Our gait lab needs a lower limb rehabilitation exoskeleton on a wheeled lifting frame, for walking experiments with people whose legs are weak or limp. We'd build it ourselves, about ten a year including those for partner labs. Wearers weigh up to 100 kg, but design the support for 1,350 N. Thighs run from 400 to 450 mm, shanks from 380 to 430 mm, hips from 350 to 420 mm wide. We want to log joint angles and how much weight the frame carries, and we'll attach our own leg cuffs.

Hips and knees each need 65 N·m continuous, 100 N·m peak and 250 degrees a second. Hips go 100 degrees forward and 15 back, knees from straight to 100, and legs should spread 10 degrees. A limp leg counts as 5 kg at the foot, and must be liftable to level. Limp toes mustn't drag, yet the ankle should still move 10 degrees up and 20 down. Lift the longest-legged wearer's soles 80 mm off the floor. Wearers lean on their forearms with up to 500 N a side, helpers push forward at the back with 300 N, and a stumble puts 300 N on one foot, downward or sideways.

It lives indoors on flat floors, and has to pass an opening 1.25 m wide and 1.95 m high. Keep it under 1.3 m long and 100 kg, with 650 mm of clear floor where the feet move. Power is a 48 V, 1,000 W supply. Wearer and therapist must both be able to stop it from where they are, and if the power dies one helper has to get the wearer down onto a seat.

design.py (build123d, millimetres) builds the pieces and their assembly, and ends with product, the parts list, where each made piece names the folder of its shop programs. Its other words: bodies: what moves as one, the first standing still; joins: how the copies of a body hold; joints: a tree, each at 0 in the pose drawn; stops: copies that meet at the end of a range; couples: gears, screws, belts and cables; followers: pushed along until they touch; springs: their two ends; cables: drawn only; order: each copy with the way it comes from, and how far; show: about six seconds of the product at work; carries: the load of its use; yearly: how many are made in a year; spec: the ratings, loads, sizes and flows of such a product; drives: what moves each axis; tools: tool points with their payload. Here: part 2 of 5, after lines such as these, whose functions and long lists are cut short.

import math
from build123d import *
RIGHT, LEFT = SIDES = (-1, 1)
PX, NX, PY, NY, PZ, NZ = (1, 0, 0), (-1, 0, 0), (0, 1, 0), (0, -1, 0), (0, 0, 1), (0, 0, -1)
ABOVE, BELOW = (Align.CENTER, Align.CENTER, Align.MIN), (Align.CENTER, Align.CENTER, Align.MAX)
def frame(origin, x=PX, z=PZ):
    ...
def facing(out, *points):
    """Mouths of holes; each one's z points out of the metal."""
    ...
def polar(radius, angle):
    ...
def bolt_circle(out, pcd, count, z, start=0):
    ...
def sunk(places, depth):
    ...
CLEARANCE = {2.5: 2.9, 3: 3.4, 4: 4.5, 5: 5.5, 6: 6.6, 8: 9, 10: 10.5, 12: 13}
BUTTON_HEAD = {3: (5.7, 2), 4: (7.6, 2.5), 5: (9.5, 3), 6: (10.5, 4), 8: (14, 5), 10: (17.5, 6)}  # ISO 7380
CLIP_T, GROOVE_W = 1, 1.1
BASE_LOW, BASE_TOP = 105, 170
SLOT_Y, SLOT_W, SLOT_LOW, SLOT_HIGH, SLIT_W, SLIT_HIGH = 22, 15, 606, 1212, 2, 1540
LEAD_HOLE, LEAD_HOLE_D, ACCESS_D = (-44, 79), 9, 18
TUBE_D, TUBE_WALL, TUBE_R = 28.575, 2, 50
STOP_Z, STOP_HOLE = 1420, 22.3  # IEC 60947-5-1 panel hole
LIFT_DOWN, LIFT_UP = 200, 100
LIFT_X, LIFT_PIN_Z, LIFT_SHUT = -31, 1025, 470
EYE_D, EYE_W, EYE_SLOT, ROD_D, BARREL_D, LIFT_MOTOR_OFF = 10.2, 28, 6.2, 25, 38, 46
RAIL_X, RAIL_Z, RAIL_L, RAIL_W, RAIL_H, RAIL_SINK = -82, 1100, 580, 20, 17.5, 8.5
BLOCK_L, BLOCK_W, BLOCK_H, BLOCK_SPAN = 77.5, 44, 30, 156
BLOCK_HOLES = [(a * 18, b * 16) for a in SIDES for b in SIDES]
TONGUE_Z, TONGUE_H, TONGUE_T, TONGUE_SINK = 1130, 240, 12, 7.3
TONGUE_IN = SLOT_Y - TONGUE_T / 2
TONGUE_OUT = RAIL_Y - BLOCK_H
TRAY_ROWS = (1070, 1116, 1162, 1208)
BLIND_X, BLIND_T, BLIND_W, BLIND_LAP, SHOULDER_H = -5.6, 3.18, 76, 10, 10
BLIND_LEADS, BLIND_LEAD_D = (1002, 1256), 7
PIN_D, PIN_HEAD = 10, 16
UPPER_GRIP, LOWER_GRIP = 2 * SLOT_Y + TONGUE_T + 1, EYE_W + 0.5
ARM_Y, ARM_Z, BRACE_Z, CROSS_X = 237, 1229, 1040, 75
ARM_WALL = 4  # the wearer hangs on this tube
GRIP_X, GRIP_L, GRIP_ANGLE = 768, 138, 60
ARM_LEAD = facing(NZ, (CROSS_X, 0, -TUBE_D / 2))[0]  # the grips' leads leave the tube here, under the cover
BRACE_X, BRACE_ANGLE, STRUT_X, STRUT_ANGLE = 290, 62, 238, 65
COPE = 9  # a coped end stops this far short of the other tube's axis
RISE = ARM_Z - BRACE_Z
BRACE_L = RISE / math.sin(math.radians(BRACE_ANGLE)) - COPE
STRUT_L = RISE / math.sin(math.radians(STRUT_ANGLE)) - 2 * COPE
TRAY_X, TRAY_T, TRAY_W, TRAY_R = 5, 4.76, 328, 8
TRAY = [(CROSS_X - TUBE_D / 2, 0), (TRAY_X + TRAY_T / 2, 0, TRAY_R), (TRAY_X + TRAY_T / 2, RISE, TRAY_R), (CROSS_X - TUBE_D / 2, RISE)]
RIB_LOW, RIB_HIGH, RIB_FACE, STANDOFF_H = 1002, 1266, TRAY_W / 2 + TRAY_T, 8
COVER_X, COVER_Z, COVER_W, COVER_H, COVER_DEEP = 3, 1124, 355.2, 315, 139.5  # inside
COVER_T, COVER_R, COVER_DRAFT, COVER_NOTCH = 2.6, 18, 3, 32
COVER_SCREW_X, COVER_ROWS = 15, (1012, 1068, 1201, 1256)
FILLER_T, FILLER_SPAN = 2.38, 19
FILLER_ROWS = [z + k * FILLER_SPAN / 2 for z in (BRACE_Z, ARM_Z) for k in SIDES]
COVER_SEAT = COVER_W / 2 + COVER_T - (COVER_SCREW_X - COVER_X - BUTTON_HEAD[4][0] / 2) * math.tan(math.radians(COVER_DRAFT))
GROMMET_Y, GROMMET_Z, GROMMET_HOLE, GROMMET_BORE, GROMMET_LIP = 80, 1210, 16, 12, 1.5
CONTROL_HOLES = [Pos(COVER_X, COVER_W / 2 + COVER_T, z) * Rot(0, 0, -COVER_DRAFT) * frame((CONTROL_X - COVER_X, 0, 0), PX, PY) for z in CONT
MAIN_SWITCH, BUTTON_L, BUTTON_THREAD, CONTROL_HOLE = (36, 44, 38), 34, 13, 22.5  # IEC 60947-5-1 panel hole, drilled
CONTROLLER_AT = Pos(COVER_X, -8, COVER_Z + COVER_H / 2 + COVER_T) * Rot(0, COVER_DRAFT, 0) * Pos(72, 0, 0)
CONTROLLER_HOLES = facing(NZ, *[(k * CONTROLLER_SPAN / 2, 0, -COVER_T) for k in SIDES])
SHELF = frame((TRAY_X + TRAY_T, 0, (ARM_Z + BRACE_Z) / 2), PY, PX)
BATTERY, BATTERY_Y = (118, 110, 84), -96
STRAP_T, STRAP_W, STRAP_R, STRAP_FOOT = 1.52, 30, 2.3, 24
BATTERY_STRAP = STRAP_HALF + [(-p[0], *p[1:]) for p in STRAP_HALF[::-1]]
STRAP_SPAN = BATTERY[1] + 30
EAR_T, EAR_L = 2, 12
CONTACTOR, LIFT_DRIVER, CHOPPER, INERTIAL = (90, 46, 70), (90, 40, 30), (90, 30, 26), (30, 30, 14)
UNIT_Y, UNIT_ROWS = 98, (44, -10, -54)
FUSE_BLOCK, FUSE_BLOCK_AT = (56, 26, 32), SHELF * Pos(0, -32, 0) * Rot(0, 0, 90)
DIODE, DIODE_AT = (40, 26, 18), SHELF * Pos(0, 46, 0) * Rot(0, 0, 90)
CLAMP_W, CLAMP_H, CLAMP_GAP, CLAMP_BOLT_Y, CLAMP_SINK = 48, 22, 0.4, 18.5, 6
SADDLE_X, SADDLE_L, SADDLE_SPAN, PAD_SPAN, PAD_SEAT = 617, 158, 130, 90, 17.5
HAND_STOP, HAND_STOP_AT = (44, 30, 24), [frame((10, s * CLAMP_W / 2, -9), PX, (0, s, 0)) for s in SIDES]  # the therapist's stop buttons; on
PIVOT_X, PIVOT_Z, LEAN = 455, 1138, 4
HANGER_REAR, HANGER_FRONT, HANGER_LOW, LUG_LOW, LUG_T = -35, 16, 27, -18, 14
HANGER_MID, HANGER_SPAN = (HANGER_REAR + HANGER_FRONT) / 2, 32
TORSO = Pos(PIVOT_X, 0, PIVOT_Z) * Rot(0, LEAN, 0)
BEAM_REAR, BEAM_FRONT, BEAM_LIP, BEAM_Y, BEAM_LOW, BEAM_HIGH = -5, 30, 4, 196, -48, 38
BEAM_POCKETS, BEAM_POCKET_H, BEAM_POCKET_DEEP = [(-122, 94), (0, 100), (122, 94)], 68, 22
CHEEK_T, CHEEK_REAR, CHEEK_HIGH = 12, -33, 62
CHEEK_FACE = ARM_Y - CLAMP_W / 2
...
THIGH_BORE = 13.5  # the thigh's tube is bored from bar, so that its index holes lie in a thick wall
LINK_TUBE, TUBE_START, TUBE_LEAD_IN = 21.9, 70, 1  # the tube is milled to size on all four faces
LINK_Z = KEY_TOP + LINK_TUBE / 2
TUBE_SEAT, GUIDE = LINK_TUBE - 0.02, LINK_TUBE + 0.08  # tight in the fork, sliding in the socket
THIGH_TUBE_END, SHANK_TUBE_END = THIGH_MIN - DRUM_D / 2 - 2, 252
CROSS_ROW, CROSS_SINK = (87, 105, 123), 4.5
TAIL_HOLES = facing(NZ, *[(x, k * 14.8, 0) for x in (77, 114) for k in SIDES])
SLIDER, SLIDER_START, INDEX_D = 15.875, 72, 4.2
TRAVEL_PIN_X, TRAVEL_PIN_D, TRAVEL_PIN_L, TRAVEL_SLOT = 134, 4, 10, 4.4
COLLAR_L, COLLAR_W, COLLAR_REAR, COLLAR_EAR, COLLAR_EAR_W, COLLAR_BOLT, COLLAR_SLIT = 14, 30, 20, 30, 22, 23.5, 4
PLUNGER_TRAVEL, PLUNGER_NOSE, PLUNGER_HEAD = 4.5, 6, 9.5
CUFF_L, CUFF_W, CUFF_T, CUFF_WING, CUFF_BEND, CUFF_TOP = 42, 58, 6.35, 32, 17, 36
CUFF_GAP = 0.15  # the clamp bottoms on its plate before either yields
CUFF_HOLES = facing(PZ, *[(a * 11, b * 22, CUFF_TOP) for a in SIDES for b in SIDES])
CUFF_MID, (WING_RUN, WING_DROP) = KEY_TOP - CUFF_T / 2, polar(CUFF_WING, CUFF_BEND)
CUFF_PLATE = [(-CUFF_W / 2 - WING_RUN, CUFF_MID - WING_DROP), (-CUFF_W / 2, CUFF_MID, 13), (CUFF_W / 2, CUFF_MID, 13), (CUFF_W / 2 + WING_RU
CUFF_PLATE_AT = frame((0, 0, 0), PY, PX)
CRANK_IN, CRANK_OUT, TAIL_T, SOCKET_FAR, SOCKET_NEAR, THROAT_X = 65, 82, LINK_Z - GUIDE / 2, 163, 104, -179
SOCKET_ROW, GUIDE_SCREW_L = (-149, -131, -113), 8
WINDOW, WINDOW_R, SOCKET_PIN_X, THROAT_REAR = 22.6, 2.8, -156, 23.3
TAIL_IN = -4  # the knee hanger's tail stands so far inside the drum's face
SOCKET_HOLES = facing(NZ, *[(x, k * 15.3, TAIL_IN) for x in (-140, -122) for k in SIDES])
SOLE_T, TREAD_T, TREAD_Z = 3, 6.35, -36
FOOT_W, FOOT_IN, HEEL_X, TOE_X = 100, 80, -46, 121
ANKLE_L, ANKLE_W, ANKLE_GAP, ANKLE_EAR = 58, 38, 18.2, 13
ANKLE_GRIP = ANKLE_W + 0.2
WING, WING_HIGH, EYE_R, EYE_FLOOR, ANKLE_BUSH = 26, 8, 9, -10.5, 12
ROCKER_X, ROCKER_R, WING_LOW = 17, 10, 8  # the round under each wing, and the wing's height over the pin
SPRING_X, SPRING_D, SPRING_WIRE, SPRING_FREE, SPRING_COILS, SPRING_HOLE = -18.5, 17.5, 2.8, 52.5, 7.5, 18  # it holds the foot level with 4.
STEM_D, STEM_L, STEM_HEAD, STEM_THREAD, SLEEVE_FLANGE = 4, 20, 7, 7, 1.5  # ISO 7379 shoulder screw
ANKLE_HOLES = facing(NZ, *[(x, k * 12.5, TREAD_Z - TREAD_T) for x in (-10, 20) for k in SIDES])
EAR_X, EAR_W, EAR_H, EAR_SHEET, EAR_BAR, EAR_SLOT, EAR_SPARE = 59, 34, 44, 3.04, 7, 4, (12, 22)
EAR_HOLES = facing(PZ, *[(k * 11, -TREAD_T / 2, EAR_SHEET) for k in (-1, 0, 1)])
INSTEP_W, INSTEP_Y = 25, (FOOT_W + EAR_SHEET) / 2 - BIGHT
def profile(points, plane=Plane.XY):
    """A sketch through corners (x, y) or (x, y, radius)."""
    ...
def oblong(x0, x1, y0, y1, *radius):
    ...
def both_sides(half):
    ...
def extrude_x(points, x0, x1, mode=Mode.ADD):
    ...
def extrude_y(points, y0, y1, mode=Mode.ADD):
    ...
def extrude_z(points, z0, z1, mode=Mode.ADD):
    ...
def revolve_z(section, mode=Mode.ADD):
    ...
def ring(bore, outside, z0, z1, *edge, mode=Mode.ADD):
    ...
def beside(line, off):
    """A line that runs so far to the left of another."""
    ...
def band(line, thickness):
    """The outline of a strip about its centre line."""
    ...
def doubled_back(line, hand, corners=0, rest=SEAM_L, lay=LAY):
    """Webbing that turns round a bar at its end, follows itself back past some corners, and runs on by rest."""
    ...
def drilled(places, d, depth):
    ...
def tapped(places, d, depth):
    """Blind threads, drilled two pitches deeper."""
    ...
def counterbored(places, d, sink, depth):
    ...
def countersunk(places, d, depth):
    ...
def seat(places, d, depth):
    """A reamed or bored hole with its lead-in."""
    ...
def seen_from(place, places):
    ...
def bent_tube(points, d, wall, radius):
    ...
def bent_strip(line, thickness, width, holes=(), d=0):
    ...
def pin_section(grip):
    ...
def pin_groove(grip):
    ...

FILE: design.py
def headed_pin(grip):
    d, z = pin_groove(grip)
    with BuildPart() as pin:
        revolve_z(pin_section(grip))
        ring(d, PIN_HEAD, z, z + GROOVE_W, mode=Mode.SUBTRACT)
    return pin.part


def make_upper_lift_pin():
    return headed_pin(UPPER_GRIP)


def make_lower_lift_pin():
    return headed_pin(LOWER_GRIP)


def make_ankle_pin():
    return headed_pin(ANKLE_GRIP)


def tongue_holes(side):
    return facing((0, -side, 0), *[(RAIL_X + across, side * TONGUE_IN, k * BLOCK_SPAN / 2 + along) for k in SIDES for along, across in BLOCK_HOLES])


def blind_holes(side):
    return facing(PX, *[(BLIND_X + BLIND_T, side * SLOT_Y, k * (TONGUE_H - SHOULDER_H) / 2) for k in SIDES])


BLIND_AT = frame((BLIND_X, 0, 0), PY, PX)


def make_slot_blind():
    """It rides on the tongues behind the front panel, and keeps fingers out of the slots."""
    low, high, half = BASE_TOP + SLOT_LOW - LIFT_UP - BLIND_LAP, BASE_TOP + SLOT_HIGH + LIFT_DOWN + BLIND_LAP, TONGUE_H / 2 - SHOULDER_H + 0.3
    with BuildPart() as blind:
        extrude_z(oblong(-BLIND_W / 2, BLIND_W / 2, low - TONGUE_Z, high - TONGUE_Z, 8), 0, BLIND_T)
        for k in SIDES:
            extrude_z(oblong(k * (TONGUE_IN - 0.5), k * (TONGUE_IN + TONGUE_T + 0.5), -half, half), 0, BLIND_T, Mode.SUBTRACT)
            countersunk(seen_from(BLIND_AT, blind_holes(k)), 3, BLIND_T)
        drilled(facing(NZ, *[(SLOT_Y, z - TONGUE_Z, 0) for z in BLIND_LEADS]), BLIND_LEAD_D, BLIND_T)
    return blind.part


def make_tongue(side):
    rear, inner = RAIL_X - BLOCK_W / 2, side * TONGUE_IN
    with BuildPart() as tongue:
        extrude_y(oblong(rear, BLIND_X, -TONGUE_H / 2, TONGUE_H / 2), inner, inner + side * TONGUE_T)
        extrude_y(oblong(rear, TRAY_X, SHOULDER_H - TONGUE_H / 2, TONGUE_H / 2 - SHOULDER_H), inner, inner + side * TONGUE_T)
        extrude_y(oblong(rear, rear + BLOCK_W, -TONGUE_H / 2, TONGUE_H / 2), inner, side * TONGUE_OUT)
        extrude_y(oblong(rear - 20, LIFT_X - 10, -42, 42, 12), inner, side * TONGUE_OUT, Mode.SUBTRACT)
        counterbored(tongue_holes(side), 5, TONGUE_SINK, TONGUE_OUT - TONGUE_IN)
        drilled(facing((0, -side, 0), (LIFT_X, inner, LIFT_PIN_Z - TONGUE_Z)), EYE_D, TONGUE_T)
        tapped(facing(PX, *[(TRAY_X, side * SLOT_Y, z - TONGUE_Z) for z in TRAY_ROWS]), 6, 17)
        tapped(sunk(blind_holes(side), BLIND_T), 3, 6)
    return tongue.part


# Bracket and white box

TRAY_AT = frame((0, 0, BRACE_Z), PX, NY)
TRAY_HOLES = facing(PX, *[(TRAY_X + TRAY_T, k * SLOT_Y, z) for k in SIDES for z in TRAY_ROWS])
STRAP_HOLES = [SHELF * Pos(BATTERY_Y, k * STRAP_SPAN / 2, 0) for k in SIDES]
UNIT_HOLES = [SHELF * Pos(UNIT_Y + k * (CONTACTOR[0] + EAR_L) / 2, z, 0) for z in UNIT_ROWS for k in SIDES]
UNIT_HOLES += [place * Pos(k * (size[0] + EAR_L) / 2, 0, 0) for size, place in ((FUSE_BLOCK, FUSE_BLOCK_AT), (DIODE, DIODE_AT)) for k in SIDES]
COVER_AT = frame((COVER_X, 0, COVER_Z), PY, PX)
COVER_HOLES = [p for k in SIDES for p in facing((0, k, 0), *[(COVER_SCREW_X, k * COVER_SEAT, z) for z in COVER_ROWS])]
GROMMET_HOLES = facing(PX, *[(COVER_X + COVER_DEEP + COVER_T, k * GROMMET_Y, GROMMET_Z) for k in SIDES])


def make_tray():
    with BuildPart() as tray:
        extrude_z(band(TRAY, TRAY_T), -TRAY_W / 2, TRAY_W / 2)
        drilled(seen_from(TRAY_AT, TRAY_HOLES), CLEARANCE[6], TRAY_T)
        drilled(seen_from(TRAY_AT, STRAP_HOLES + UNIT_HOLES), 4, TRAY_T)
    return tray.part


def make_tray_rib():
    with BuildPart() as rib:
        extrude_z(oblong(TRAY_X - 1, CROSS_X - 2, RIB_LOW - BRACE_Z, RIB_HIGH - BRACE_Z, 4), 0, TRAY_T)
        drilled(facing(NZ, (CROSS_X, 0, 0), (CROSS_X, RISE, 0)), TUBE_D, TRAY_T)
        drilled(facing(NZ, *[(COVER_SCREW_X, z - BRACE_Z, 0) for z in (*COVER_ROWS, *FILLER_ROWS)]), 4, TRAY_T)
    return rib.part


def hoop(corner_x, length, angle):
    """Corners of a tube that crosses the white box, runs forward on both sides and turns up."""
    run, rise = polar(length, angle)
    return both_sides([(corner_x + run, ARM_Y, rise), (corner_x, ARM_Y, 0), (CROSS_X, ARM_Y, 0)])


ARM_TUBE, BRACE_TUBE = hoop(GRIP_X, GRIP_L, GRIP_ANGLE), hoop(BRACE_X, BRACE_L, BRACE_ANGLE)


def make_arm_tube():
    with BuildPart() as arm:
        add(bent_tube(ARM_TUBE, TUBE_D, ARM_WALL, TUBE_R))
        drilled([ARM_LEAD], LEAD_HOLE_D, TUBE_D / 2)
    return arm.part


def make_brace_tube():
    with BuildPart() as brace:
        add(bent_tube(BRACE_TUBE, TUBE_D, TUBE_WALL, TUBE_R))
        drilled(facing(PX, *[(GRIP_X, k * ARM_Y, RISE) for k in SIDES]), TUBE_D, GRIP_X - BRACE_X)
    return brace.part


def make_strut():
    with BuildPart() as strut:
        ring(TUBE_D - 2 * TUBE_WALL, TUBE_D, COPE, COPE + STRUT_L)
        with Locations(*[Pos(0, 0, z) * Rot(0, -STRUT_ANGLE, 0) for z in (0, STRUT_L + 2 * COPE)]):
            Cylinder(TUBE_D / 2, 3 * TUBE_D, mode=Mode.SUBTRACT)
    return strut.part


def cover_form(grown):
    with BuildPart() as form:
        with BuildSketch():
            RectangleRounded(COVER_W + 2 * grown, COVER_H + 2 * grown, COVER_R + 6 + grown)
        extrude(amount=COVER_DEEP + grown, taper=COVER_DRAFT)
        fillet(form.edges().group_by(Axis.Z)[-1], COVER_R + grown)
    return form.part


def make_white_cover():
    with BuildPart() as cover:
        add(cover_form(COVER_T))
        add(cover_form(0), mode=Mode.SUBTRACT)
        for z in (ARM_Z - COVER_Z, BRACE_Z - COVER_Z):
            extrude_x(oblong(z - COVER_NOTCH / 2, z + COVER_NOTCH / 2, -COVER_NOTCH, CROSS_X - COVER_X + COVER_NOTCH / 2, COVER_NOTCH / 2), -COVER_W, COVER_W, Mode.SUBTRACT)
        drilled(sunk(seen_from(COVER_AT, COVER_HOLES + [CONTROLLER_AT * p for p in CONTROLLER_HOLES]), -1), CLEARANCE[4], COVER_T + 3)
        drilled(sunk(seen_from(COVER_AT, GROMMET_HOLES + [CONTROLLER_AT]), -1), GROMMET_HOLE, COVER_T + 2)
        drilled(sunk(seen_from(COVER_AT, CONTROL_HOLES), -1), CONTROL_HOLE, COVER_T + 2)
    return cover.part


FILLER_HOLES = facing(PZ, *[(COVER_SCREW_X, k * FILLER_SPAN / 2, FILLER_T) for k in SIDES])


def make_notch_filler():
    """It closes the cover's notch behind a tube."""
    with BuildPart() as filler:
        extrude_z(oblong(COVER_X, CROSS_X - 8, 0.7 - COVER_NOTCH / 2, COVER_NOTCH / 2 - 0.7), 0, FILLER_T)
        drilled(facing(NZ, (CROSS_X, 0, 0)), COVER_NOTCH, FILLER_T)
        drilled(FILLER_HOLES, CLEARANCE[4], FILLER_T)
    return filler.part


def make_battery_strap():
    return bent_strip(BATTERY_STRAP, STRAP_T, STRAP_W, facing(NY, *[(k * STRAP_SPAN / 2, 0, 0) for k in SIDES]), CLEARANCE[4])


# Clamps on the arm tube, about the tube's axis


def clamp_holes(out, middle, span, z):
    return facing(out, *[(middle + a * span / 2, b * CLAMP_BOLT_Y, z) for a in SIDES for b in SIDES])


def clamp_half(x0, x1, z0, z1, axis_z=0):
    extrude_z(oblong(x0, x1, -CLAMP_W / 2, CLAMP_W / 2, 3), z0, z1)
    drilled(facing(PX, (x1, 0, axis_z)), TUBE_D, x1 - x0)


PAD_HOLES = facing(NZ, *[(k * PAD_SPAN / 2, 0, PAD_SEAT) for k in SIDES])
HAND_STOP_HOLES = [f * Pos(k * (HAND_STOP[0] + EAR_L) / 2, 0, 0) for f in HAND_STOP_AT for k in SIDES]
LOCK_AT = (Rot(0, LEAN, 0) * Pos(LOCK[0], 0, LOCK[1])).position


def make_pad_saddle():
    with BuildPart() as saddle:
        clamp_half(-SADDLE_L / 2, SADDLE_L / 2, CLAMP_GAP, CLAMP_H)
        tapped(clamp_holes(NZ, 0, SADDLE_SPAN, CLAMP_GAP), 4, 10)
        drilled(PAD_HOLES, CLEARANCE[5], CLAMP_H)
        drilled(sunk(PAD_HOLES, -PAD_SEAT), BUTTON_HEAD[5][0] + 1, PAD_SEAT)
    return saddle.part


def make_pad_clamp():
    with BuildPart() as clamp:
        clamp_half(-SADDLE_L / 2, SADDLE_L / 2, -CLAMP_H, -CLAMP_GAP)
        counterbored(clamp_holes(NZ, 0, SADDLE_SPAN, -CLAMP_H), 4, CLAMP_SINK, CLAMP_H)
        tapped(HAND_STOP_HOLES, 4, 7.2)
    return clamp.part


def make_hanger_cap():
    with BuildPart() as cap:
        clamp_half(HANGER_REAR, HANGER_FRONT, CLAMP_GAP, CLAMP_H)
        counterbored(clamp_holes(PZ, HANGER_MID, HANGER_SPAN, CLAMP_H), 4, CLAMP_SINK, CLAMP_H)
    return cap.part


def make_pelvis_hanger(side):
    top, inner = ARM_Z - PIVOT_Z, -side * CLAMP_W / 2
    with BuildPart() as hanger:
        extrude_y(oblong(HANGER_REAR, HANGER_FRONT, HANGER_LOW, top - CLAMP_GAP), inner, -inner)
        extrude_y([(HANGER_REAR, HANGER_LOW), (HANGER_REAR, LUG_LOW, 22), (HANGER_FRONT, LUG_LOW, 14), (HANGER_FRONT, HANGER_LOW)], inner, inner + side * LUG_T)
        drilled(facing(PX, (HANGER_FRONT, 0, top)), TUBE_D, HANGER_FRONT - HANGER_REAR)
        tapped(clamp_holes(PZ, HANGER_MID, HANGER_SPAN, top - CLAMP_GAP), 4, 10)
        drilled(facing((0, -side, 0), (0, inner, 0)), CLEARANCE[10], LUG_T)
        drilled(facing((0, -side, 0), (LOCK_AT.X, inner, LOCK_AT.Z)), WIDTH_SLOT, LUG_T)
    return hanger.part


# Pelvis and back


def make_pelvis_beam():
    with BuildPart() as beam:
        extrude_y(oblong(BEAM_REAR, BEAM_FRONT + BEAM_LIP, BEAM_LOW, BEAM_HIGH), -BEAM_Y, BEAM_Y)
        extrude_y(oblong(BEAM_FRONT, SLIDE_FACE, SLIDE_LOW - 0.05, SLIDE_HIGH + 0.05), -BEAM_Y, BEAM_Y, Mode.SUBTRACT)
        for y, length in BEAM_POCKETS:
            pocket = oblong(y - length / 2, y + length / 2, SLIDE_MID - BEAM_POCKET_H / 2, SLIDE_MID + BEAM_POCKET_H / 2, 10)
            extrude_x(pocket, BEAM_REAR, BEAM_REAR + BEAM_POCKET_DEEP, Mode.SUBTRACT)
        for k in SIDES:
            tapped(facing((0, k, 0), *[(x, k * BEAM_Y, z) for x, z in CHEEK_BOLTS]), 8, 19)
            drilled(facing(PX, *[(BEAM_FRONT, k * y, SLIDE_MID + row) for y in WIDTH_BOLTS for row in WIDTH_ROWS]), 8, BEAM_FRONT - BEAM_REAR)
        tapped(facing(NX, *[(BEAM_REAR, y, z) for y, z in BACK_BOLTS]), 6, 13)
        tapped(sunk(LUMBAR_HOLES, LUMBAR_T), 5, 15)
    return beam.part


def cheek_holes(side):
    return facing((0, side, 0), *[(x, side * (BEAM_Y + CHEEK_T - CHEEK_SINK), z) for x, z in CHEEK_BOLTS])


def make_cheek(side):
    pad = CHEEK_FACE - BEAM_Y - CHEEK_T
    with BuildPart() as cheek:
        extrude_y(oblong(CHEEK_REAR, BEAM_FRONT - 0.5, BEAM_LOW, CHEEK_HIGH, 4), side * BEAM_Y, side * (BEAM_Y + CHEEK_T))
        extrude_y(oblong(CHEEK_REAR + 2, BEAM_FRONT - 5, LUG_LOW, CHEEK_HIGH - 9, 6), side * BEAM_Y, side * CHEEK_FACE)
        counterbored(sunk(cheek_holes(side), -CHEEK_SINK - pad), 8, CHEEK_SINK + pad, CHEEK_T + pad)
        drilled(facing((0, side, 0), (0, side * CHEEK_FACE, 0)), 10, CHEEK_T + pad)
        drilled(facing((0, side, 0), (LOCK[0], side * CHEEK_FACE, LOCK[1])), 8, CHEEK_T + pad)
    return cheek.part


SLIDE_HOLES = facing(NZ, *[(HIP_ARM_IN + HIP_ARM_T / 2, z - SLIDE_MID, 0) for z in HIP_ARM_ROWS])


def make_width_slide():
    half = (SLIDE_HIGH - SLIDE_LOW) / 2
    with BuildPart() as slide:
        extrude_z(oblong(SLIDE_IN, SLIDE_OUT, -half, half, 2), 0, SLIDE_T)
        for row in WIDTH_ROWS:  # the upper screws keep the leg's weight from cocking the slide
            extrude_z(oblong(WIDTH_BOLTS[0] - WIDTH_TRAVEL - 4, WIDTH_BOLTS[1] + 4, row - WIDTH_SLOT / 2, row + WIDTH_SLOT / 2, WIDTH_SLOT / 2), 0, SLIDE_T, Mode.SUBTRACT)
        countersunk(SLIDE_HOLES, 6, SLIDE_T)
    return slide.part


def make_hip_arm(side):
    inner, outer, edge, top = side * HIP_ARM_IN, side * (HIP_ARM_IN + HIP_ARM_T), side * (SWING_Y + SWING_R), SWING_Z + SWING_R
    with BuildPart() as arm:
        extrude_y([(SLIDE_FACE, SLIDE_HIGH), (HIP_ARM_FRONT, SLIDE_HIGH, 8), (HIP_ARM_FRONT, HIP_LUG_LOW), (HIP_LUG_REAR, HIP_LUG_LOW),
                   (HIP_LUG_REAR, SLIDE_LOW, 9), (SLIDE_FACE, SLIDE_LOW)], inner, outer)
        extrude_x([(outer, top), (edge, top, SWING_R), (edge, HIP_LUG_LOW), (outer, HIP_LUG_LOW)], HIP_LUG_REAR, HIP_ARM_FRONT)
        extrude_y(oblong(SLIDE_FACE + 14, HIP_ARM_FRONT - 4, -2, 22, 12), outer - side * 5, outer, Mode.SUBTRACT)  # finger recess
        seat(facing(PX, (HIP_ARM_FRONT, side * SWING_Y, SWING_Z)), SWING_D, SWING_DEEP)
        drilled(facing(NX, (HIP_LUG_REAR, side * SWING_Y, SWING_Z)), CLEARANCE[8], HIP_ARM_FRONT - HIP_LUG_REAR)
        seat(facing(PX, (HIP_ARM_FRONT, side * SWING_Y, SWING_Z - SWING_STOP_R)), SWING_DOWEL - 0.02, HIP_ARM_FRONT - HIP_LUG_REAR)
        tapped(facing(NX, *[(SLIDE_FACE, (inner + outer) / 2, z) for z in HIP_ARM_ROWS]), 6, 15)
    return arm.part


def make_hip_pad():
    with BuildPart() as pad:
        extrude_z(oblong(SLIDE_FACE + 2, HIP_ARM_FRONT, SLIDE_LOW, SLIDE_HIGH, 8), 0, HIP_PAD_T)
    return pad.part


def make_swing_pin():
    with BuildPart() as pin:
        revolve_z(SWING_SECTION)
        tapped(facing(NZ, (0, 0, -SWING_L)), 8, 15)
    return pin.part


def under_box(places):
    return [(-p.position.X, BOX_Z + p.position.Y) for p in places]

def make_back_plate():
    holes = {
        CLEARANCE[6]: BACK_BOLTS,
        CLEARANCE[5]: BACK_SPARE,
        CLEARANCE[4]: [(y, BOX_Z + z) for y, z in BOX_SCREWS] + [(a * FOOTMAN_Y, FOOTMAN_Z + b * FOOTMAN_SPAN / 2) for a in SIDES for b in SIDES],
        6: [(k * HARNESS_Y, z) for k in SIDES for z in ANCHOR_ROWS + SHOULDER_ROWS],
        5: [(k * VEST_SCREW_Y, z) for k in SIDES for z in VEST_ROWS] + [(k * TAIL_Y, TAIL_ROW) for k in SIDES]
        + [(y, LOOP_Z + z) for y, z in CHANNEL_BOLTS],
        4: under_box([POWER_AT * Pos(p) for p in POWER_HOLES] + [f * Pos(P_CLIP_X, P_CLIP_HOLE) for f in DRIVE_AT])
        + [(INERTIAL_AT[0] + k * (INERTIAL[0] + EAR_L) / 2, INERTIAL_AT[1]) for k in SIDES],
        2.5: under_box([f * Pos(p) for f in DRIVE_AT for p in DRIVE_HOLES]),
    }
    with BuildPart() as plate:
        extrude_z(oblong(-BACK_W / 2, BACK_W / 2, BEAM_LOW, BACK_HIGH, 14), 0, BACK_T)
        for d, points in holes.items():
            drilled(facing(NZ, *[(y, z, 0) for y, z in points]), d, BACK_T)
        for y in (-HARNESS_Y, HARNESS_Y):
            extrude_z(oblong(y - WEBBING_SLOT_W / 2, y + WEBBING_SLOT_W / 2, *WEBBING_SLOT, 3.5), 0, BACK_T, Mode.SUBTRACT)
    return plate.part


BOX_AT = TORSO * frame((BACK_REAR, 0, BOX_Z), NY, NX)
BOX_STOP = facing(NX, (-BOX_W / 2, 0, BOX_DEEP * 0.65))[0]
BOX_INLET = POWER_AT * Pos(*POWER_INLET, BOX_DEEP - PILLAR_H)


def make_back_box():
    with BuildPart() as box:
        extrude_z(oblong(-BOX_W / 2, BOX_W / 2, -BOX_H / 2, BOX_H / 2, 5), 0, BOX_DEEP)
        fillet(box.edges().group_by(Axis.Z)[-1], 3)
        extrude_z(oblong(BOX_T - BOX_W / 2, BOX_W / 2 - BOX_T, BOX_T - BOX_H / 2, BOX_H / 2 - BOX_T, 2.5), 0, BOX_DEEP - BOX_T, Mode.SUBTRACT)
        with Locations(*BOX_SCREWS):
            Box(12, 12, 18, align=ABOVE)
        drilled(facing(NZ, *[(x, y, 0) for x, y in BOX_SCREWS]), 2.8, 18)
        drilled([BOX_STOP], STOP_HOLE, BOX_T)
        drilled([BOX_INLET], GROMMET_HOLE, BOX_T)
        notches = [(f.position.X, -BOX_H / 2, MOTOR_CABLE / 2 + 0.3, P_CLIP_EYE) for f in DRIVE_AT] + [(x, y, LEAD_NOTCH / 2, LEAD_NOTCH / 2) for x, y in LEAD_NOTCHES]
        for x, y, r, height in notches:  # the box goes on over cables that are plugged in
            extrude_y(oblong(x - r, x + r, -2 * r, height + r, r), y - 2 * BOX_T, y + 2 * BOX_T, Mode.SUBTRACT)
    return box.part


CHANNEL_HOLES = facing(PY, *[(y, CHANNEL_T, z) for y, z in CHANNEL_BOLTS])


def make_handle_channel():
    return bent_strip(CHANNEL, CHANNEL_T, CHANNEL_L, CHANNEL_HOLES, CLEARANCE[5])


def make_back_handle():
    return bent_tube(BACK_HANDLE, LOOP_D, LOOP_WALL, LOOP_R)


# Harness


HANG = Vector(polar(1, -90 - LEG_HANG))
LEG_TOP = Vector(ANCHOR_X, ANCHOR_BAR_Z) - (HANG + Vector(HANG.Y, -HANG.X)) * BIGHT
LEG_LINE = [(LEG_TOP.X, LEG_TOP.Y), (LEG_TOP.X + LEG_DROP * HANG.X, LEG_TOP.Y + LEG_DROP * HANG.Y, 80), *LEG_LOOP, (FRONT_X + ON_PAD, BUCKLE_Z - TONGUE_BAR + BIGHT)]
LEG_STRAP = doubled_back(doubled_back(LEG_LINE[::-1], LEFT)[::-1], RIGHT, len(LEG_LOOP), 90)  # sewn round its anchor; the tail lets out 350
SHOULDER_LINE = [(ANCHOR_X - BIGHT, YOKE_TOP[1] + ON_PAD), *beside(SHOULDER_STRAP, ON_PAD)[2:4], (FRONT_X + ON_PAD, BUCKLE_Z + SOCKET_BAR - BIGHT)]
SHOULDER_WEBBING = doubled_back(doubled_back(SHOULDER_LINE[::-1], RIGHT, 1, 26)[::-1], LEFT)  # one length from the anchor to the buckle, box-stitched round both bars
BELT_SLEEVE = both_sides([(LUMBAR_FACE - WEBBING_T / 2 - back, LUMBAR_W / 2 + out, *r) for back, out, *r in ((0, 49), (0, 8, 6), (LUMBAR_T, 2, 6))])
BELT_TAB = doubled_back([(BELT_FRONT - ON_PAD, -20), (BELT_FRONT - ON_PAD, BELT_SOCKET_Y - SOCKET_BAR + BIGHT)], LEFT)
BELT_TAIL = doubled_back([(BELT_INNER + ON_PAD, 145), (BELT_INNER + ON_PAD, BELT_TONGUE_Y + TONGUE_BAR - BIGHT)], LEFT, rest=240)
BELT_STRAP = doubled_back(BELT_TAIL, RIGHT, rest=125)  # the belt closes round 780 to 1330; the spare tail lies folded


def make_vest_back():
    with BuildPart() as vest:
        extrude_z(oblong(-VEST_Y, VEST_Y, VEST_LOW, VEST_HIGH, 16), 0, VEST_T)
        extrude_z(oblong(-FOOTMAN_Y - VEST_TAB, FOOTMAN_Y + VEST_TAB, VEST_HIGH - 24, VEST_HIGH, 4), 0, VEST_T)  # tabs under the footman loops
        extrude_z([(-VEST_GAP, VEST_LOW + 40, 10), (VEST_GAP, VEST_LOW + 40, 10), (VEST_GAP - 12, VEST_HIGH - 70, 12), (12 - VEST_GAP, VEST_HIGH - 70, 12)], 0, VEST_T, Mode.SUBTRACT)
        drilled(facing(NZ, *[(k * VEST_SCREW_Y, z, 0) for k in SIDES for z in VEST_ROWS]), CLEARANCE[5], VEST_T)
        drilled(facing(NZ, *[(k * HARNESS_Y, z, 0) for k in SIDES for z in SHOULDER_ROWS]), CLEARANCE[8], VEST_T)  # they clear the tips of the anchors' screws
    return vest.part


STRIP_HOLES = facing(PZ, *[(x, 0, STRIP_T) for x in STRIP_ROW])


def make_clamp_strip():
    with BuildPart() as strip:
        extrude_z(oblong(-STRIP_L / 2, STRIP_L / 2, -STRIP_W / 2, STRIP_W / 2, 8), 0, STRIP_T)
        countersunk(STRIP_HOLES, 5, STRIP_T)
    return strip.part


def make_shoulder_webbing():
    return bent_strip(SHOULDER_WEBBING, WEBBING_T, WEBBING_W)


def make_shoulder_strap():
    return bent_strip(SHOULDER_STRAP, PADDED_T, SHOULDER_W)


def make_chest_yoke():
    """Hook and loop tape holds it behind each shoulder strap."""
    edge = HARNESS_Y + SHOULDER_W / 2
    with BuildPart() as yoke:
        extrude_z(both_sides([(36, 35, 40), (YOKE_START, 62, 10), (YOKE_START, edge, 5), (YOKE_END, edge, 5), (YOKE_END, 62, 5), (66, 42, 24)]), 0, PADDED_T)
    return yoke.part


def make_yoke_tape():
    with BuildPart() as tape:
        Box(YOKE_TAPE, SHOULDER_W, TAPE_T, align=BELOW)
    return tape.part


def make_waist_belt():
    return bent_strip(BELT, PADDED_T, BELT_W)


LUMBAR_AT = frame((0, 0, 0), PX, NY)


def make_lumbar_plate():
    """It bridges the width slides and backs the belt; its flanges are screwed to the beam's top and bottom."""
    return bent_strip(LUMBAR, LUMBAR_T, LUMBAR_W, seen_from(LUMBAR_AT, LUMBAR_HOLES), CLEARANCE[5])


def make_belt_sleeve():
    """It passes behind the lumbar plate, and is box-stitched to the belt's back on each side of it."""
    return bent_strip(BELT_SLEEVE, WEBBING_T, BELT_SLEEVE_W)


def make_lumbar_pad():
    width, height, thickness = LUMBAR_PAD
    with BuildPart() as pad:
        extrude_z(oblong(-width / 2, width / 2, -height / 2, height / 2, 20), 0, thickness)
    return pad.part


def make_belt_tab():
    return bent_strip(BELT_TAB, WEBBING_T, WEBBING_W)


def make_belt_strap():
    return bent_strip(BELT_STRAP, WEBBING_T, WEBBING_W)


def make_leg_strap():
    return bent_strip(LEG_STRAP, WEBBING_T, WEBBING_W)


def make_tail_strap():
    return bent_strip(TAIL_STRAP, WEBBING_T, WEBBING_W, facing(PX, (BACK_REAR, TAIL_ROW, 0)), CLEARANCE[5])


# Drum actuator


def stop_track():
    """The closed arc whose two ends are the joint's stops."""
    half = TRACK_SWEEP / 2 - math.degrees((TRACK_W - STOP_D) / 2 / STOP_R)
    with BuildSketch(Plane.XY.offset(TRACK_Z)) as track:
        with BuildLine(mode=Mode.PRIVATE):
            middle = CenterArc((0, 0), STOP_R, -half, 2 * half)
        SlotArc(middle, TRACK_W)
    return track.sketch


def make_output_drum():
    with BuildPart() as drum:
        revolve_z(DRUM_SECTION)
        tapped(sunk(DISC_HOLES, DISC_T), 3, 8)
        tapped(sunk(SPLINE_HOLES, SPLINE_W), 4, 11.5)
        tapped(sunk(RING_HOLES, RING_T + NIP), 3, 7)
        extrude(stop_track(), HUB_Z - TRACK_Z, dir=PZ, mode=Mode.SUBTRACT)
        drilled([DISC_DOWEL_AT], DISC_DOWEL - 0.02, DISC_DOWEL_L)
        drilled([Rot(0, 0, k * angle) * facing(PX, (DRUM_D / 2, 0, SPANNER_Z))[0] for k in SIDES for angle in SPANNER_ANGLES], SPANNER_D, 4)
    return drum.part


def make_bearing_ring():
    with BuildPart() as clamp:
        revolve_z(RING_SECTION)
        countersunk(RING_HOLES, 3, RING_T)
        extrude(stop_track(), HUB_Z - TRACK_Z, dir=PZ, mode=Mode.SUBTRACT)
    return clamp.part


def make_bearing_retainer():
    with BuildPart() as retainer:
        revolve_z(RETAINER_SECTION)
        drilled(sunk(CUP_HOLES, CUP_BOSS_T), CLEARANCE[6], RETAINER_END - CUP_END)
    return retainer.part


def make_fixed_hub():
    with BuildPart() as hub:
        revolve_z(HUB_SECTION)
        tapped(bolt_circle(NZ, CUP_PCD, len(CUP_HOLES), RETAINER_END + NIP), 6, 11.5)
        drilled(sunk(HANGER_HOLES, HANGER_OUT - CAN_Z), 4, HUB_T)
        drilled(sunk(STOP_HOLES.values(), HANGER_OUT - CAN_Z), STOP_D - 0.02, HUB_T)
    return hub.part


def make_motor_can():
    with BuildPart() as can:
        revolve_z(CAN_SECTION)
        drilled(sunk(HANGER_HOLES, HANGER_OUT - CAN_FLANGE), CLEARANCE[4] - 0.2, HUB_T)
        drilled([Rot(0, 0, k * KNEE_HUB_TURN) * p for k in (-1, 0, 1) for p in sunk(STOP_HOLES.values(), HANGER_OUT - CAN_FLANGE)], STOP_D + 0.2, HUB_T)
        ring(CATCH_D, HUB_D, CATCH_Z, CATCH_Z + CATCH_W, mode=Mode.SUBTRACT)
        countersunk(BRAKE_HOLES, 3, CAN_END - BRAKE_END)
        drilled(sunk(END_HOLES, MOTOR_END - CAN_END) + [BRAKE_LEAD], CLEARANCE[3], CAN_END - BRAKE_END)
        drilled(PHASE_HOLES, PHASE_HOLE, CAN_SHOULDER - BRAKE_Z)
        tapped(sunk(OUTLET_HOLES, OUTLET_EAR), 3, 4.8)
    return can.part


def make_motor_end():
    """It closes the motor, and centres and clamps the encoder board."""
    with BuildPart() as end:
        ring(0, CAN_REAR_D, END_Z, MOTOR_END)
        drilled(facing(NZ, (0, 0, END_Z)), ENCODER_D + 0.1, CAN_END + BOARD_T - END_Z)
        drilled(facing(NZ, (0, 0, END_Z)), END_ROOM, END_CEILING - END_Z)
        extrude_z(oblong(-CAN_REAR_D, 0, -END_NOTCH / 2, END_NOTCH / 2), END_Z, END_CEILING, Mode.SUBTRACT)
        countersunk(END_HOLES, 3, MOTOR_END - CAN_END)
    return end.part


def outlet_form(grown, floor, end, mode=Mode.ADD):
    top, half = MOTOR_END - 0.3 + grown, OUTLET_W / 2 + grown
    extrude_x([(-half, floor), (half, floor), (half, top, 2 + grown), (-half, top, 2 + grown)], -BRAKE_D / 2, end, mode)


INLET_AT = frame((OUTLET_X, 0, OUTLET_Z), PZ, NX)


def make_cable_outlet():
    """It carries the motor's socket, whose square flange lies between its walls, and gives the leads room to bend."""
    with BuildPart() as outlet:
        outlet_form(0, OUTLET_LOW, OUTLET_X)
        extrude_z(oblong(-35, -26, -20, 20, 3), CAN_SHOULDER, CAN_SHOULDER + OUTLET_EAR)
        outlet_form(-OUTLET_WALL, OUTLET_LOW + 2 * OUTLET_WALL, OUTLET_X + OUTLET_PANEL, Mode.SUBTRACT)
        ring(0, CAN_D + 0.2, OUTLET_LOW, CAN_SHOULDER, mode=Mode.SUBTRACT)
        ring(0, CAN_REAR_D + 0.2, CAN_SHOULDER, MOTOR_END, mode=Mode.SUBTRACT)
        drilled([INLET_AT], PLUG_THREAD + 0.3, OUTLET_PANEL)
        drilled(OUTLET_HOLES, CLEARANCE[3], OUTLET_EAR)
    return outlet.part


def make_rotor_hub():
    with BuildPart() as hub:
        revolve_z(ROTOR_HUB_SECTION)
    return hub.part


def make_rotor_shaft():
    with BuildPart() as shaft:
        revolve_z(SHAFT_SECTION)
        ring(SHAFT_RELIEF, SHAFT_D + 1, *SHAFT_NECK, mode=Mode.SUBTRACT)
        for d, z in SHAFT_GROOVES:
            ring(d, SHAFT_D + 1, z, z + GROOVE_W, mode=Mode.SUBTRACT)
        extrude_x(oblong(-KEY_W / 2, KEY_W / 2, KEY_Z - KEY_L / 2, KEY_Z + KEY_L / 2, KEY_W / 2), WAVE_BORE / 2 - KEY_DEEP, SHAFT_D, Mode.SUBTRACT)
        extrude_x(oblong(-SHAFT_D, SHAFT_D, BRAKE_Z, SHAFT_END), SHAFT_FLAT, SHAFT_D, Mode.SUBTRACT)  # drives the brake disc
    return shaft.part


def make_encoder_rod():
    with BuildPart() as rod:
        revolve_z(ROD_SECTION)
    return rod.part


def make_encoder_board():
    with BuildPart() as board:
        Cylinder(ENCODER_D / 2, BOARD_T, align=ABOVE)
        drilled(sunk(END_HOLES, MOTOR_END - BOARD_T) + sunk([BRAKE_LEAD], CAN_END - BOARD_T), ENCODER_HOLE, BOARD_T)
    return board.part


def make_thermal_pad():
    with BuildPart() as pad:
        extrude_z(oblong(*THERMAL_PAD, 2), 0, THERMAL_T)
    return pad.part


def make_drive_board():
    with BuildPart() as board:
        extrude_z(oblong(*DRIVE_BOARD), 0, BOARD_T)
        drilled(facing(NZ, *DRIVE_HOLES), BOARD_HOLE, BOARD_T)
    return board.part


def make_power_board():
    with BuildPart() as board:
        Box(*POWER_BOARD, BOARD_T, align=ABOVE)
        drilled(facing(NZ, *[(x, y, 0) for x, y in POWER_HOLES]), POWER_HOLE, BOARD_T)
    return board.part


def drum_cap(crown_d):
    """It rests on the motor's end, and three fingers with ramps both ways snap into the can's groove; a pull of about 15 N takes it off."""
    form = lambda t: profile([(0, CAP_Z), (CAP_D / 2 - t, CAP_Z), (CAP_D / 2 - t, CAP_Z + 8), (crown_d / 2 - t, CAP_END - t, CAP_R - t), (0, CAP_END - t)], Plane.XZ)
    inside, outside, barb = CAN_D + 0.2, CAN_D + 0.2 + 2 * FINGER_T, CATCH_Z + CATCH_W - 0.25
    with BuildPart() as cap:
        revolve(form(0), Axis.Z)
        revolve(form(CAP_T), Axis.Z, mode=Mode.SUBTRACT)
        with BuildPart():
            revolve_z([(inside, CATCH_Z), (outside, CATCH_Z), (outside, CAP_END), (inside, CAP_END), (inside, barb), (CATCH_D + 0.1, barb - 0.6), (CATCH_D + 0.1, barb - 1.3)])
            with PolarLocations(CAN_D / 2, 3):
                Box(FINGER_W, FINGER_W, CAP_END, align=ABOVE, mode=Mode.INTERSECT)
        revolve(form(0), Axis.Z, mode=Mode.INTERSECT)
        drilled(bolt_circle(PZ, crown_d - 2 * CAP_R + 2, 6, CAP_END, 30), CAP_HOLE, CAP_R)
        outlet_form(0.3, CAP_Z, OUTLET_X, Mode.SUBTRACT)  # the cable's outlet keeps the cap from turning
    return cap.part


def make_hip_cap():
    return drum_cap(CAP_D)


def make_knee_cap():
    return drum_cap(KNEE_CAP_D)


# Links


def tapered_end(start, end):
    """A link's outline from start to its tapered end."""
    run, drop = math.copysign(LINK_TAPER[0], end - start), LINK_TAPER[1]
    return both_sides([(start, LINK_W / 2), (end - run, LINK_W / 2), (end, LINK_W / 2 - drop)])


def eye(neck, blend):
    """The drum's circle, blended into a neck."""
    on_circle = lambda v: abs(math.hypot(v.X, v.Y) - DRUM_D / 2) < 1e-4 and abs(v.Y) > 1e-4
    with BuildSketch() as plan:
        Circle(DRUM_D / 2)
        add(profile(neck))
        fillet(plan.vertices().filter_by(on_circle), blend)
    return plan.sketch


def cross_holes(row):
    return facing(PY, *[(x, LINK_W / 2, LINK_Z) for x in row])


def make_link_plate():
    with BuildPart() as plate:
        extrude(eye(tapered_end(0, LINK_END), NECK_R), DISC_T, dir=PZ)
        revolve_z([(0, DISC_T), (SPLINE_D - 0.02, DISC_T), (SPLINE_D - 0.02, KEY_TOP), (0, KEY_TOP)])
        extrude_z(oblong(TUBE_START, LINK_END - 2, 0.03 - TUBE_SEAT / 2, TUBE_SEAT / 2 - 0.03, 2), DISC_T, KEY_TOP)  # keys into the fork
        drilled(facing(PZ, (0, 0, KEY_TOP)), 28, KEY_TOP - 4)
        ring(24, 36, 0, 1, mode=Mode.SUBTRACT)
        drilled(facing(NZ, (0, 0, 0)), 9, ROD_Z)
        drilled(facing(NZ, (0, 0, 0)), SENSE_ROD_D - 0.03, KEY_TOP)
        counterbored(DISC_HOLES, 3, DISC_SINK, DISC_T)
        drilled(sunk([DISC_DOWEL_AT], -DISC_DOWEL_L / 2), DISC_DOWEL + 0.1, DISC_DOWEL_L / 2)
        countersunk(TAIL_HOLES, 4, DISC_T)
    return plate.part


def make_fork():
    channel = TUBE_SEAT / 2
    with BuildPart() as fork:
        extrude(eye(tapered_end(0, LINK_END), NECK_R), FORK_OUT, dir=PZ)
        extrude_y([(-DRUM_D, FORK_IN), (BRIDGE_IN, FORK_IN, 6), (BRIDGE_IN, DISC_T), (LINK_END, DISC_T), (LINK_END, BLOCK_TOP), (BRIDGE_OUT, BLOCK_TOP, 12),
                   (BRIDGE_OUT, FORK_OUT, 12), (-DRUM_D, FORK_OUT)], -DRUM_D, DRUM_D, Mode.INTERSECT)
        extrude_x(oblong(-channel, channel, 0, KEY_TOP + LINK_TUBE), BRIDGE_IN, LINK_END, Mode.SUBTRACT)
        seat(facing(PZ, (0, 0, FORK_OUT)), THIN_SEAT, THIN_W)
        drilled(facing(PZ, (0, 0, FORK_OUT)), THIN_D - 4, FORK_OUT - FORK_IN)
        drilled(facing(PZ, (NECK_HOLE_X, 0, FORK_OUT)), NECK_HOLE, FORK_OUT - FORK_IN)
        counterbored(cross_holes(CROSS_ROW), 4, CROSS_SINK, LINK_W / 2)
        drilled(cross_holes(CROSS_ROW), 4, LINK_W)
        tapped(sunk(TAIL_HOLES, DISC_T), 4, 11.5)
    return fork.part


def stop_pins(link, side):
    """Where a joint's stop pins stand in its hanger."""
    if link == "thigh":
        return [Rot(0, 0, side * HIP_MOTOR_TURN) * STOP_HOLES[side]]
    return [Rot(0, 0, side * (KNEE_MOTOR_TURN + KNEE_HUB_TURN)) * p for p in STOP_HOLES.values()]


def motor_seat(turn, pins):
    """The tails of the stop pins clock the actuator, and pass a blow on the stop straight to the hanger."""
    seat(facing(NZ, (0, 0, HUB_Z)), HUB_D, CAN_FLANGE - HUB_Z)
    drilled(facing(NZ, (0, 0, HUB_Z)), HANGER_BORE, HANGER_OUT - HUB_Z)
    countersunk([Rot(0, 0, turn) * p for p in HANGER_HOLES], 4, HANGER_OUT - CAN_FLANGE)
    drilled(pins, STOP_D + 0.03, HANGER_OUT - CAN_FLANGE)


def make_hip_hanger(side):
    half, pin_z, top, lip = HIP_HANGER_W / 2, SWING_Y - LEG_Y, -HIP_DROP - SWING_R, -DRUM_D / 2 - 1
    inner, middle, swing = pin_z - SWING_R, (SWING_IN - SWING_OUT) / 2, (SWING_IN + SWING_OUT) / 2
    with BuildPart() as hanger:
        extrude(Pos(0, 0, HUB_Z) * eye(oblong(-HIP_DROP, 0, -half, half), 8), HANGER_OUT - HUB_Z, dir=PZ)
        extrude_y([(top, inner, SWING_R), (top, HANGER_OUT, SWING_R), (lip, HANGER_OUT), (lip, inner + 3), (lip - 5, inner + 3), (lip - 5, HUB_Z - 1, 12),
                   (lip - 32, HUB_Z - 1, 14), (lip - 32, inner)], -half, half)
        motor_seat(side * HIP_MOTOR_TURN, stop_pins("thigh", side))
        for k in SIDES:
            seat(facing((0, k, 0), (-HIP_DROP, k * half, pin_z)), SWING_BUSH, half)
        with BuildSketch(Plane.XZ.offset(-side * half)):  # the dowel's track sets the abduction range
            radius, half_chord = polar(SWING_STOP_R, swing)
            with Locations(Pos(-HIP_DROP, pin_z) * Rot(0, 0, middle) * Pos(radius, 0)):
                SlotOverall(2 * half_chord + SWING_DOWEL, SWING_DOWEL + 0.6, rotation=90)
        extrude(amount=SWING_TRACK, dir=(0, -side, 0), mode=Mode.SUBTRACT)
    return hanger.part

def make_knee_hanger(side):
    with BuildPart() as hanger:
        extrude(Pos(0, 0, TAIL_IN) * eye(tapered_end(0, -SOCKET_FAR), 12), HANGER_OUT - TAIL_IN, dir=PZ)
        extrude_y([(-SOCKET_FAR, TAIL_IN, 4), (-CRANK_IN, TAIL_IN, 16), (-CRANK_IN, HUB_Z, 6), (DRUM_D, HUB_Z), (DRUM_D, HANGER_OUT), (-CRANK_OUT, HANGER_OUT, 16),
                   (-CRANK_OUT, TAIL_T, 8), (-SOCKET_FAR, TAIL_T)], -DRUM_D, DRUM_D, Mode.INTERSECT)
        for k in SIDES:  # the land between these rebates keys into the socket
            extrude_z(oblong(-SOCKET_FAR - 20, 9 - SOCKET_NEAR, k * (GUIDE / 2 - 0.03), k * LINK_W, 8.5), DISC_T, TAIL_T, Mode.SUBTRACT)
        extrude_x(oblong(-WINDOW / 2, WINDOW / 2, TAIL_T, TAIL_T + WINDOW, WINDOW_R), -SOCKET_NEAR, -CRANK_IN, Mode.SUBTRACT)  # passes the tube of a short thigh
        motor_seat(side * KNEE_MOTOR_TURN, stop_pins("shank", side))
        countersunk(SOCKET_HOLES, 4, TAIL_T - TAIL_IN)
    return hanger.part


def guide_holes(side, y):
    return facing((0, -side, 0), *[(x, -side * y, LINK_Z) for x in SOCKET_ROW])


def collar_at(x, side):
    """A collar's place on its link, with the ears forward."""
    return Pos(x, 0, LINK_Z) * Rot(0, 0, 90 + 90 * side)


def make_thigh_socket(side):
    """The thigh's tube slides through it and bears on its walls; its throat is a slit collar, and the guide screws only stop the rattle."""
    half, neck, throat = GUIDE / 2, COLLAR_W / 2, THROAT_X + COLLAR_L / 2
    with BuildPart() as socket:
        extrude_z(both_sides([(-SOCKET_NEAR, LINK_W / 2), (LINK_TAPER[0] - SOCKET_FAR, LINK_W / 2), (-SOCKET_FAR, neck, 4), (throat, neck)]), DISC_T, LINK_Z + neck)
        extrude_z(oblong(throat, 0, -half, half, 3.5), 0, LINK_Z + half, Mode.SUBTRACT)
        extrude_z(oblong(throat, throat + 7.5, 0, -side * LINK_W), 0, LINK_Z + COLLAR_SLIT / 2, Mode.SUBTRACT)  # frees the lower jaw
        add(collar_at(THROAT_X, side) * slit_collar(GUIDE, THROAT_REAR))
        extrude_x(oblong(-half, half, LINK_Z - half, LINK_Z + half, 2.5), THROAT_X, throat + 4, Mode.SUBTRACT)
        drilled(guide_holes(side, LINK_W / 2), 6, LINK_W / 2)
        drilled(facing(PZ, (SOCKET_PIN_X, 0, LINK_Z + neck)), TRAVEL_PIN_D - 0.02, neck)
        tapped(sunk(SOCKET_HOLES, DISC_T - TAIL_IN), 4, 11.5)
    return socket.part


LENGTH_STEPS, SLIT_L = range(0, LENGTH_TRAVEL + 1, LENGTH_STEP), 26
SHANK_COLLAR_X = SHANK_TUBE_END - COLLAR_L / 2


def link_bar(square, end, pin_x):
    """A tube's outside, with the track of a travel pin that stands at pin_x when the link is shortest."""
    stock, half = square / 2, LINK_TUBE / 2
    extrude_x(oblong(-stock, stock, LINK_Z - stock, LINK_Z + stock, LINK_TUBE_R), TUBE_START, end)
    extrude_z(both_sides([(TUBE_START, half - TUBE_LEAD_IN), (TUBE_START + TUBE_LEAD_IN, half), (end - TUBE_LEAD_IN, half), (end, half - TUBE_LEAD_IN)]),
              LINK_Z - half, LINK_Z + half, Mode.INTERSECT)
    extrude_z(oblong(pin_x - TRAVEL_PIN_D / 2, pin_x + LENGTH_TRAVEL + TRAVEL_PIN_D / 2, -TRAVEL_SLOT / 2, TRAVEL_SLOT / 2, TRAVEL_SLOT / 2), LINK_Z, LINK_Z + half, Mode.SUBTRACT)
    drilled(cross_holes(CROSS_ROW), INDEX_D, LINK_W)


def make_thigh_tube(side):
    with BuildPart() as tube:
        link_bar(LINK_TUBE, THIGH_TUBE_END, THIGH_MIN + SOCKET_PIN_X)
        drilled(facing(NX, (TUBE_START, 0, LINK_Z)), THIGH_BORE, THIGH_TUBE_END - TUBE_START)
        drilled(facing((0, side, 0), *[(THIGH_MIN + THROAT_X + step, side * LINK_TUBE / 2, LINK_Z) for step in LENGTH_STEPS]), INDEX_D, LINK_TUBE / 2)
    return tube.part


def make_shank_tube():
    bore = LINK_STOCK / 2 - LINK_WALL
    with BuildPart() as tube:
        link_bar(LINK_STOCK, SHANK_TUBE_END, TRAVEL_PIN_X)
        extrude_x(oblong(-bore, bore, LINK_Z - bore, LINK_Z + bore), TUBE_START, SHANK_TUBE_END, Mode.SUBTRACT)
        extrude_y(oblong(SHANK_TUBE_END - SLIT_L, SHANK_TUBE_END + SLIT_L, LINK_Z - COLLAR_SLIT / 2, LINK_Z + COLLAR_SLIT / 2, COLLAR_SLIT / 2), -LINK_W, LINK_W, Mode.SUBTRACT)
        drilled(cross_holes([SHANK_COLLAR_X]), PLUNGER_NOSE + 0.2, LINK_W)
    return tube.part


def make_shank_slider():
    half, slope, rocker = SLIDER / 2, math.tan(math.radians(TOE_DOWN)), ROCKER_X + ROCKER_R * math.tan(math.radians(TOE_DOWN / 2))
    with BuildPart() as slider:
        wing = [(-WING_HIGH, 12, 4), (-WING_HIGH, WING, 3), ((rocker - WING) * slope, WING), (0, rocker, ROCKER_R), (0, 6, 3.4)]
        extrude_z(both_sides([(SLIDER_START - SHANK_MIN, half), (-56, half, 10), (-46, 12, 10), *[(x - WING_LOW, *rest) for x, *rest in wing], (0, EYE_R + 0.3, EYE_R), (EYE_R, 6.5, 6)]),
                  LINK_Z - half, LINK_Z + half)
        drilled(cross_holes([SHANK_COLLAR_X - SHANK_MIN - step for step in LENGTH_STEPS]), INDEX_D, LINK_W)
        extrude_y(oblong(SLIDER_START - SHANK_MIN - 10, CROSS_ROW[-1] + 4 - SHANK_MIN, LINK_Z - 2.8, LINK_Z + 2.8, 2.8), -SLIDER, SLIDER, Mode.SUBTRACT)  # clears the fork's screws
        drilled(facing(PZ, (TRAVEL_PIN_X - SHANK_MIN, 0, LINK_Z + half)), TRAVEL_PIN_D - 0.02, SLIDER)
        for k in SIDES:
            seat(facing((0, 0, k), (0, 0, LINK_Z + k * half)), ANKLE_BUSH, half)
    return slider.part


def slit_collar(square, rear):
    half, ear, bore = COLLAR_W / 2, COLLAR_EAR_W / 2, square / 2
    with BuildPart() as collar:
        extrude_x(both_sides([(-rear, half, 8), (half, half, 4), (half + 2, ear, 3), (COLLAR_EAR, ear, 2)]), -COLLAR_L / 2, COLLAR_L / 2)
        extrude_x(oblong(-bore, bore, -bore, bore, 2.5), -COLLAR_L, COLLAR_L, Mode.SUBTRACT)
        extrude_x(oblong(0, COLLAR_EAR, -COLLAR_SLIT / 2, COLLAR_SLIT / 2), -COLLAR_L, COLLAR_L, Mode.SUBTRACT)
        drilled(facing(PZ, (0, COLLAR_BOLT, ear)), CLEARANCE[5], ear)
        drilled(facing(NZ, (0, COLLAR_BOLT, -ear)), 5, ear)
        drilled(facing(NY, (0, -rear, 0)), 8, rear)  # M8 x 1
    return collar.part


def make_collar():
    return slit_collar(LINK_TUBE, COLLAR_REAR)


def make_cuff_plate():
    wings = [Pos(k * CUFF_W / 2, CUFF_MID) * Rot(0, 0, -k * CUFF_BEND) * Pos(k * (CUFF_WING - 12), 0) for k in SIDES]
    with BuildPart() as plate:
        extrude_z(band(CUFF_PLATE, CUFF_T), -CUFF_L / 2, CUFF_L / 2)
        drilled(seen_from(CUFF_PLATE_AT, CUFF_HOLES), 4, CUFF_TOP)
        drilled([wing * p for wing in wings for p in facing(PY, *[(0, CUFF_T / 2, k * 11) for k in SIDES])], CLEARANCE[3], CUFF_T)  # for the wearer's cuff
    return plate.part


def make_cuff_clamp():
    channel = GUIDE / 2
    with BuildPart() as clamp:
        extrude_z(oblong(-CUFF_L / 2, CUFF_L / 2, -CUFF_W / 2, CUFF_W / 2, 2), KEY_TOP + CUFF_GAP, CUFF_TOP)
        extrude_x(oblong(-channel, channel, 0, KEY_TOP + LINK_TUBE), -CUFF_L, CUFF_L, Mode.SUBTRACT)
        counterbored(CUFF_HOLES, 4, 4, CUFF_TOP)
    return clamp.part


# Ankle and foot


def wing_stop(angle):
    """Height of the floor that a wing's round meets at that angle."""
    run, drop = polar(1, angle)
    return round((ROCKER_R + WING_LOW) * run - ROCKER_X * drop - ROCKER_R, 2)


SLEEVE_END, SLEEVE_SEAT, SLEEVE_D = TREAD_Z - wing_stop(TOE_DOWN), TREAD_Z + STEM_L - wing_stop(0), SPRING_D - 2 * SPRING_WIRE - 0.4
SLEEVE_SECTION = [(STEM_HEAD + 0.2, 0), (SPRING_D - 1.5, 0, 0.4), (SPRING_D - 1.5, -SLEEVE_FLANGE), (SLEEVE_D, -SLEEVE_FLANGE), (SLEEVE_D, SLEEVE_END, 0.5), (STEM_D + 0.1, SLEEVE_END),
                  (STEM_D + 0.1, SLEEVE_SEAT), (STEM_HEAD + 0.2, SLEEVE_SEAT)]


def make_spring_sleeve():
    """The spring pushes it up against the heel's wing, until the head of its screw stops it with the foot level."""
    with BuildPart() as sleeve:
        revolve_z(SLEEVE_SECTION)
    return sleeve.part


def make_ankle_block():
    half, shoulder = ANKLE_L / 2, wing_stop(TOE_UP)
    with BuildPart() as block:
        side = [(half, TREAD_Z), (half, shoulder, 2), (ANKLE_EAR + 3, shoulder, 6), (ANKLE_EAR - 3, ANKLE_EAR, 8)]
        extrude_y(side + [(-p[0], *p[1:]) for p in side[::-1]], -ANKLE_W / 2, ANKLE_W / 2)
        for start, end, floor in ((-ANKLE_L, ANKLE_L, shoulder), (-ANKLE_L, 0, wing_stop(TOE_DOWN)), (-EYE_R - 6.5, EYE_R + 6.5, EYE_FLOOR)):
            extrude_z(oblong(start, end, -ANKLE_GAP / 2, ANKLE_GAP / 2, 6), floor, ANKLE_EAR, Mode.SUBTRACT)
        for k in SIDES:
            seat(facing((0, k, 0), (0, k * ANKLE_W / 2, 0)), PIN_D, ANKLE_W / 2)
        drilled(facing(PZ, (SPRING_X, 0, 0)), SPRING_HOLE, -TREAD_Z)
        drilled(facing(PZ, (half - 5, 0, shoulder)), 5, 12)
        tapped(sunk(ANKLE_HOLES, TREAD_T), 5, 11)
    return block.part


def foot_outline(side):
    """The tread about the ankle pin, with the tab under the ankle block."""
    outer, inner, r = FOOT_W / 2 - FOOT_IN, -FOOT_W / 2 - FOOT_IN, FOOT_W / 2
    points = [(HEEL_X - r, outer, r), (-ANKLE_L / 2, outer, 8), (-ANKLE_L / 2, ANKLE_W / 2, 1), (ANKLE_L / 2, ANKLE_W / 2, 1), (ANKLE_L / 2, outer, 14),
              (TOE_X + r, outer, r), (TOE_X + r, inner, r), (HEEL_X - r, inner, r)]
    return [(p[0], side * p[1], *p[2:]) for p in points]


def ear_places(side):
    return [frame((EAR_X, k * FOOT_W / 2 - side * FOOT_IN, TREAD_Z), (-k, 0, 0), (0, k, 0)) for k in SIDES]


def make_foot_plate(side):
    with BuildPart() as plate:
        extrude_z(foot_outline(side), TREAD_Z - TREAD_T, TREAD_Z)
        drilled(ANKLE_HOLES, CLEARANCE[5], TREAD_T)
        drilled(facing(PZ, (SPRING_X, 0, TREAD_Z)), 3, TREAD_T)
        tapped([ear * p for ear in ear_places(side) for p in sunk(EAR_HOLES, EAR_SHEET)], 3, 8)
    return plate.part


def make_strap_ear():
    with BuildPart() as ear:
        extrude_z(oblong(-EAR_W / 2, EAR_W / 2, -TREAD_T - SOLE_T / 2, EAR_H, 3), 0, EAR_SHEET)
        extrude_z(oblong(-INSTEP_W / 2 - 0.5, INSTEP_W / 2 + 0.5, EAR_H - EAR_BAR - EAR_SLOT, EAR_H - EAR_BAR, 0.5), 0, EAR_SHEET, Mode.SUBTRACT)
        drilled(EAR_HOLES + facing(NZ, *[(0, z, 0) for z in EAR_SPARE]), CLEARANCE[3], EAR_SHEET)
    return ear.part
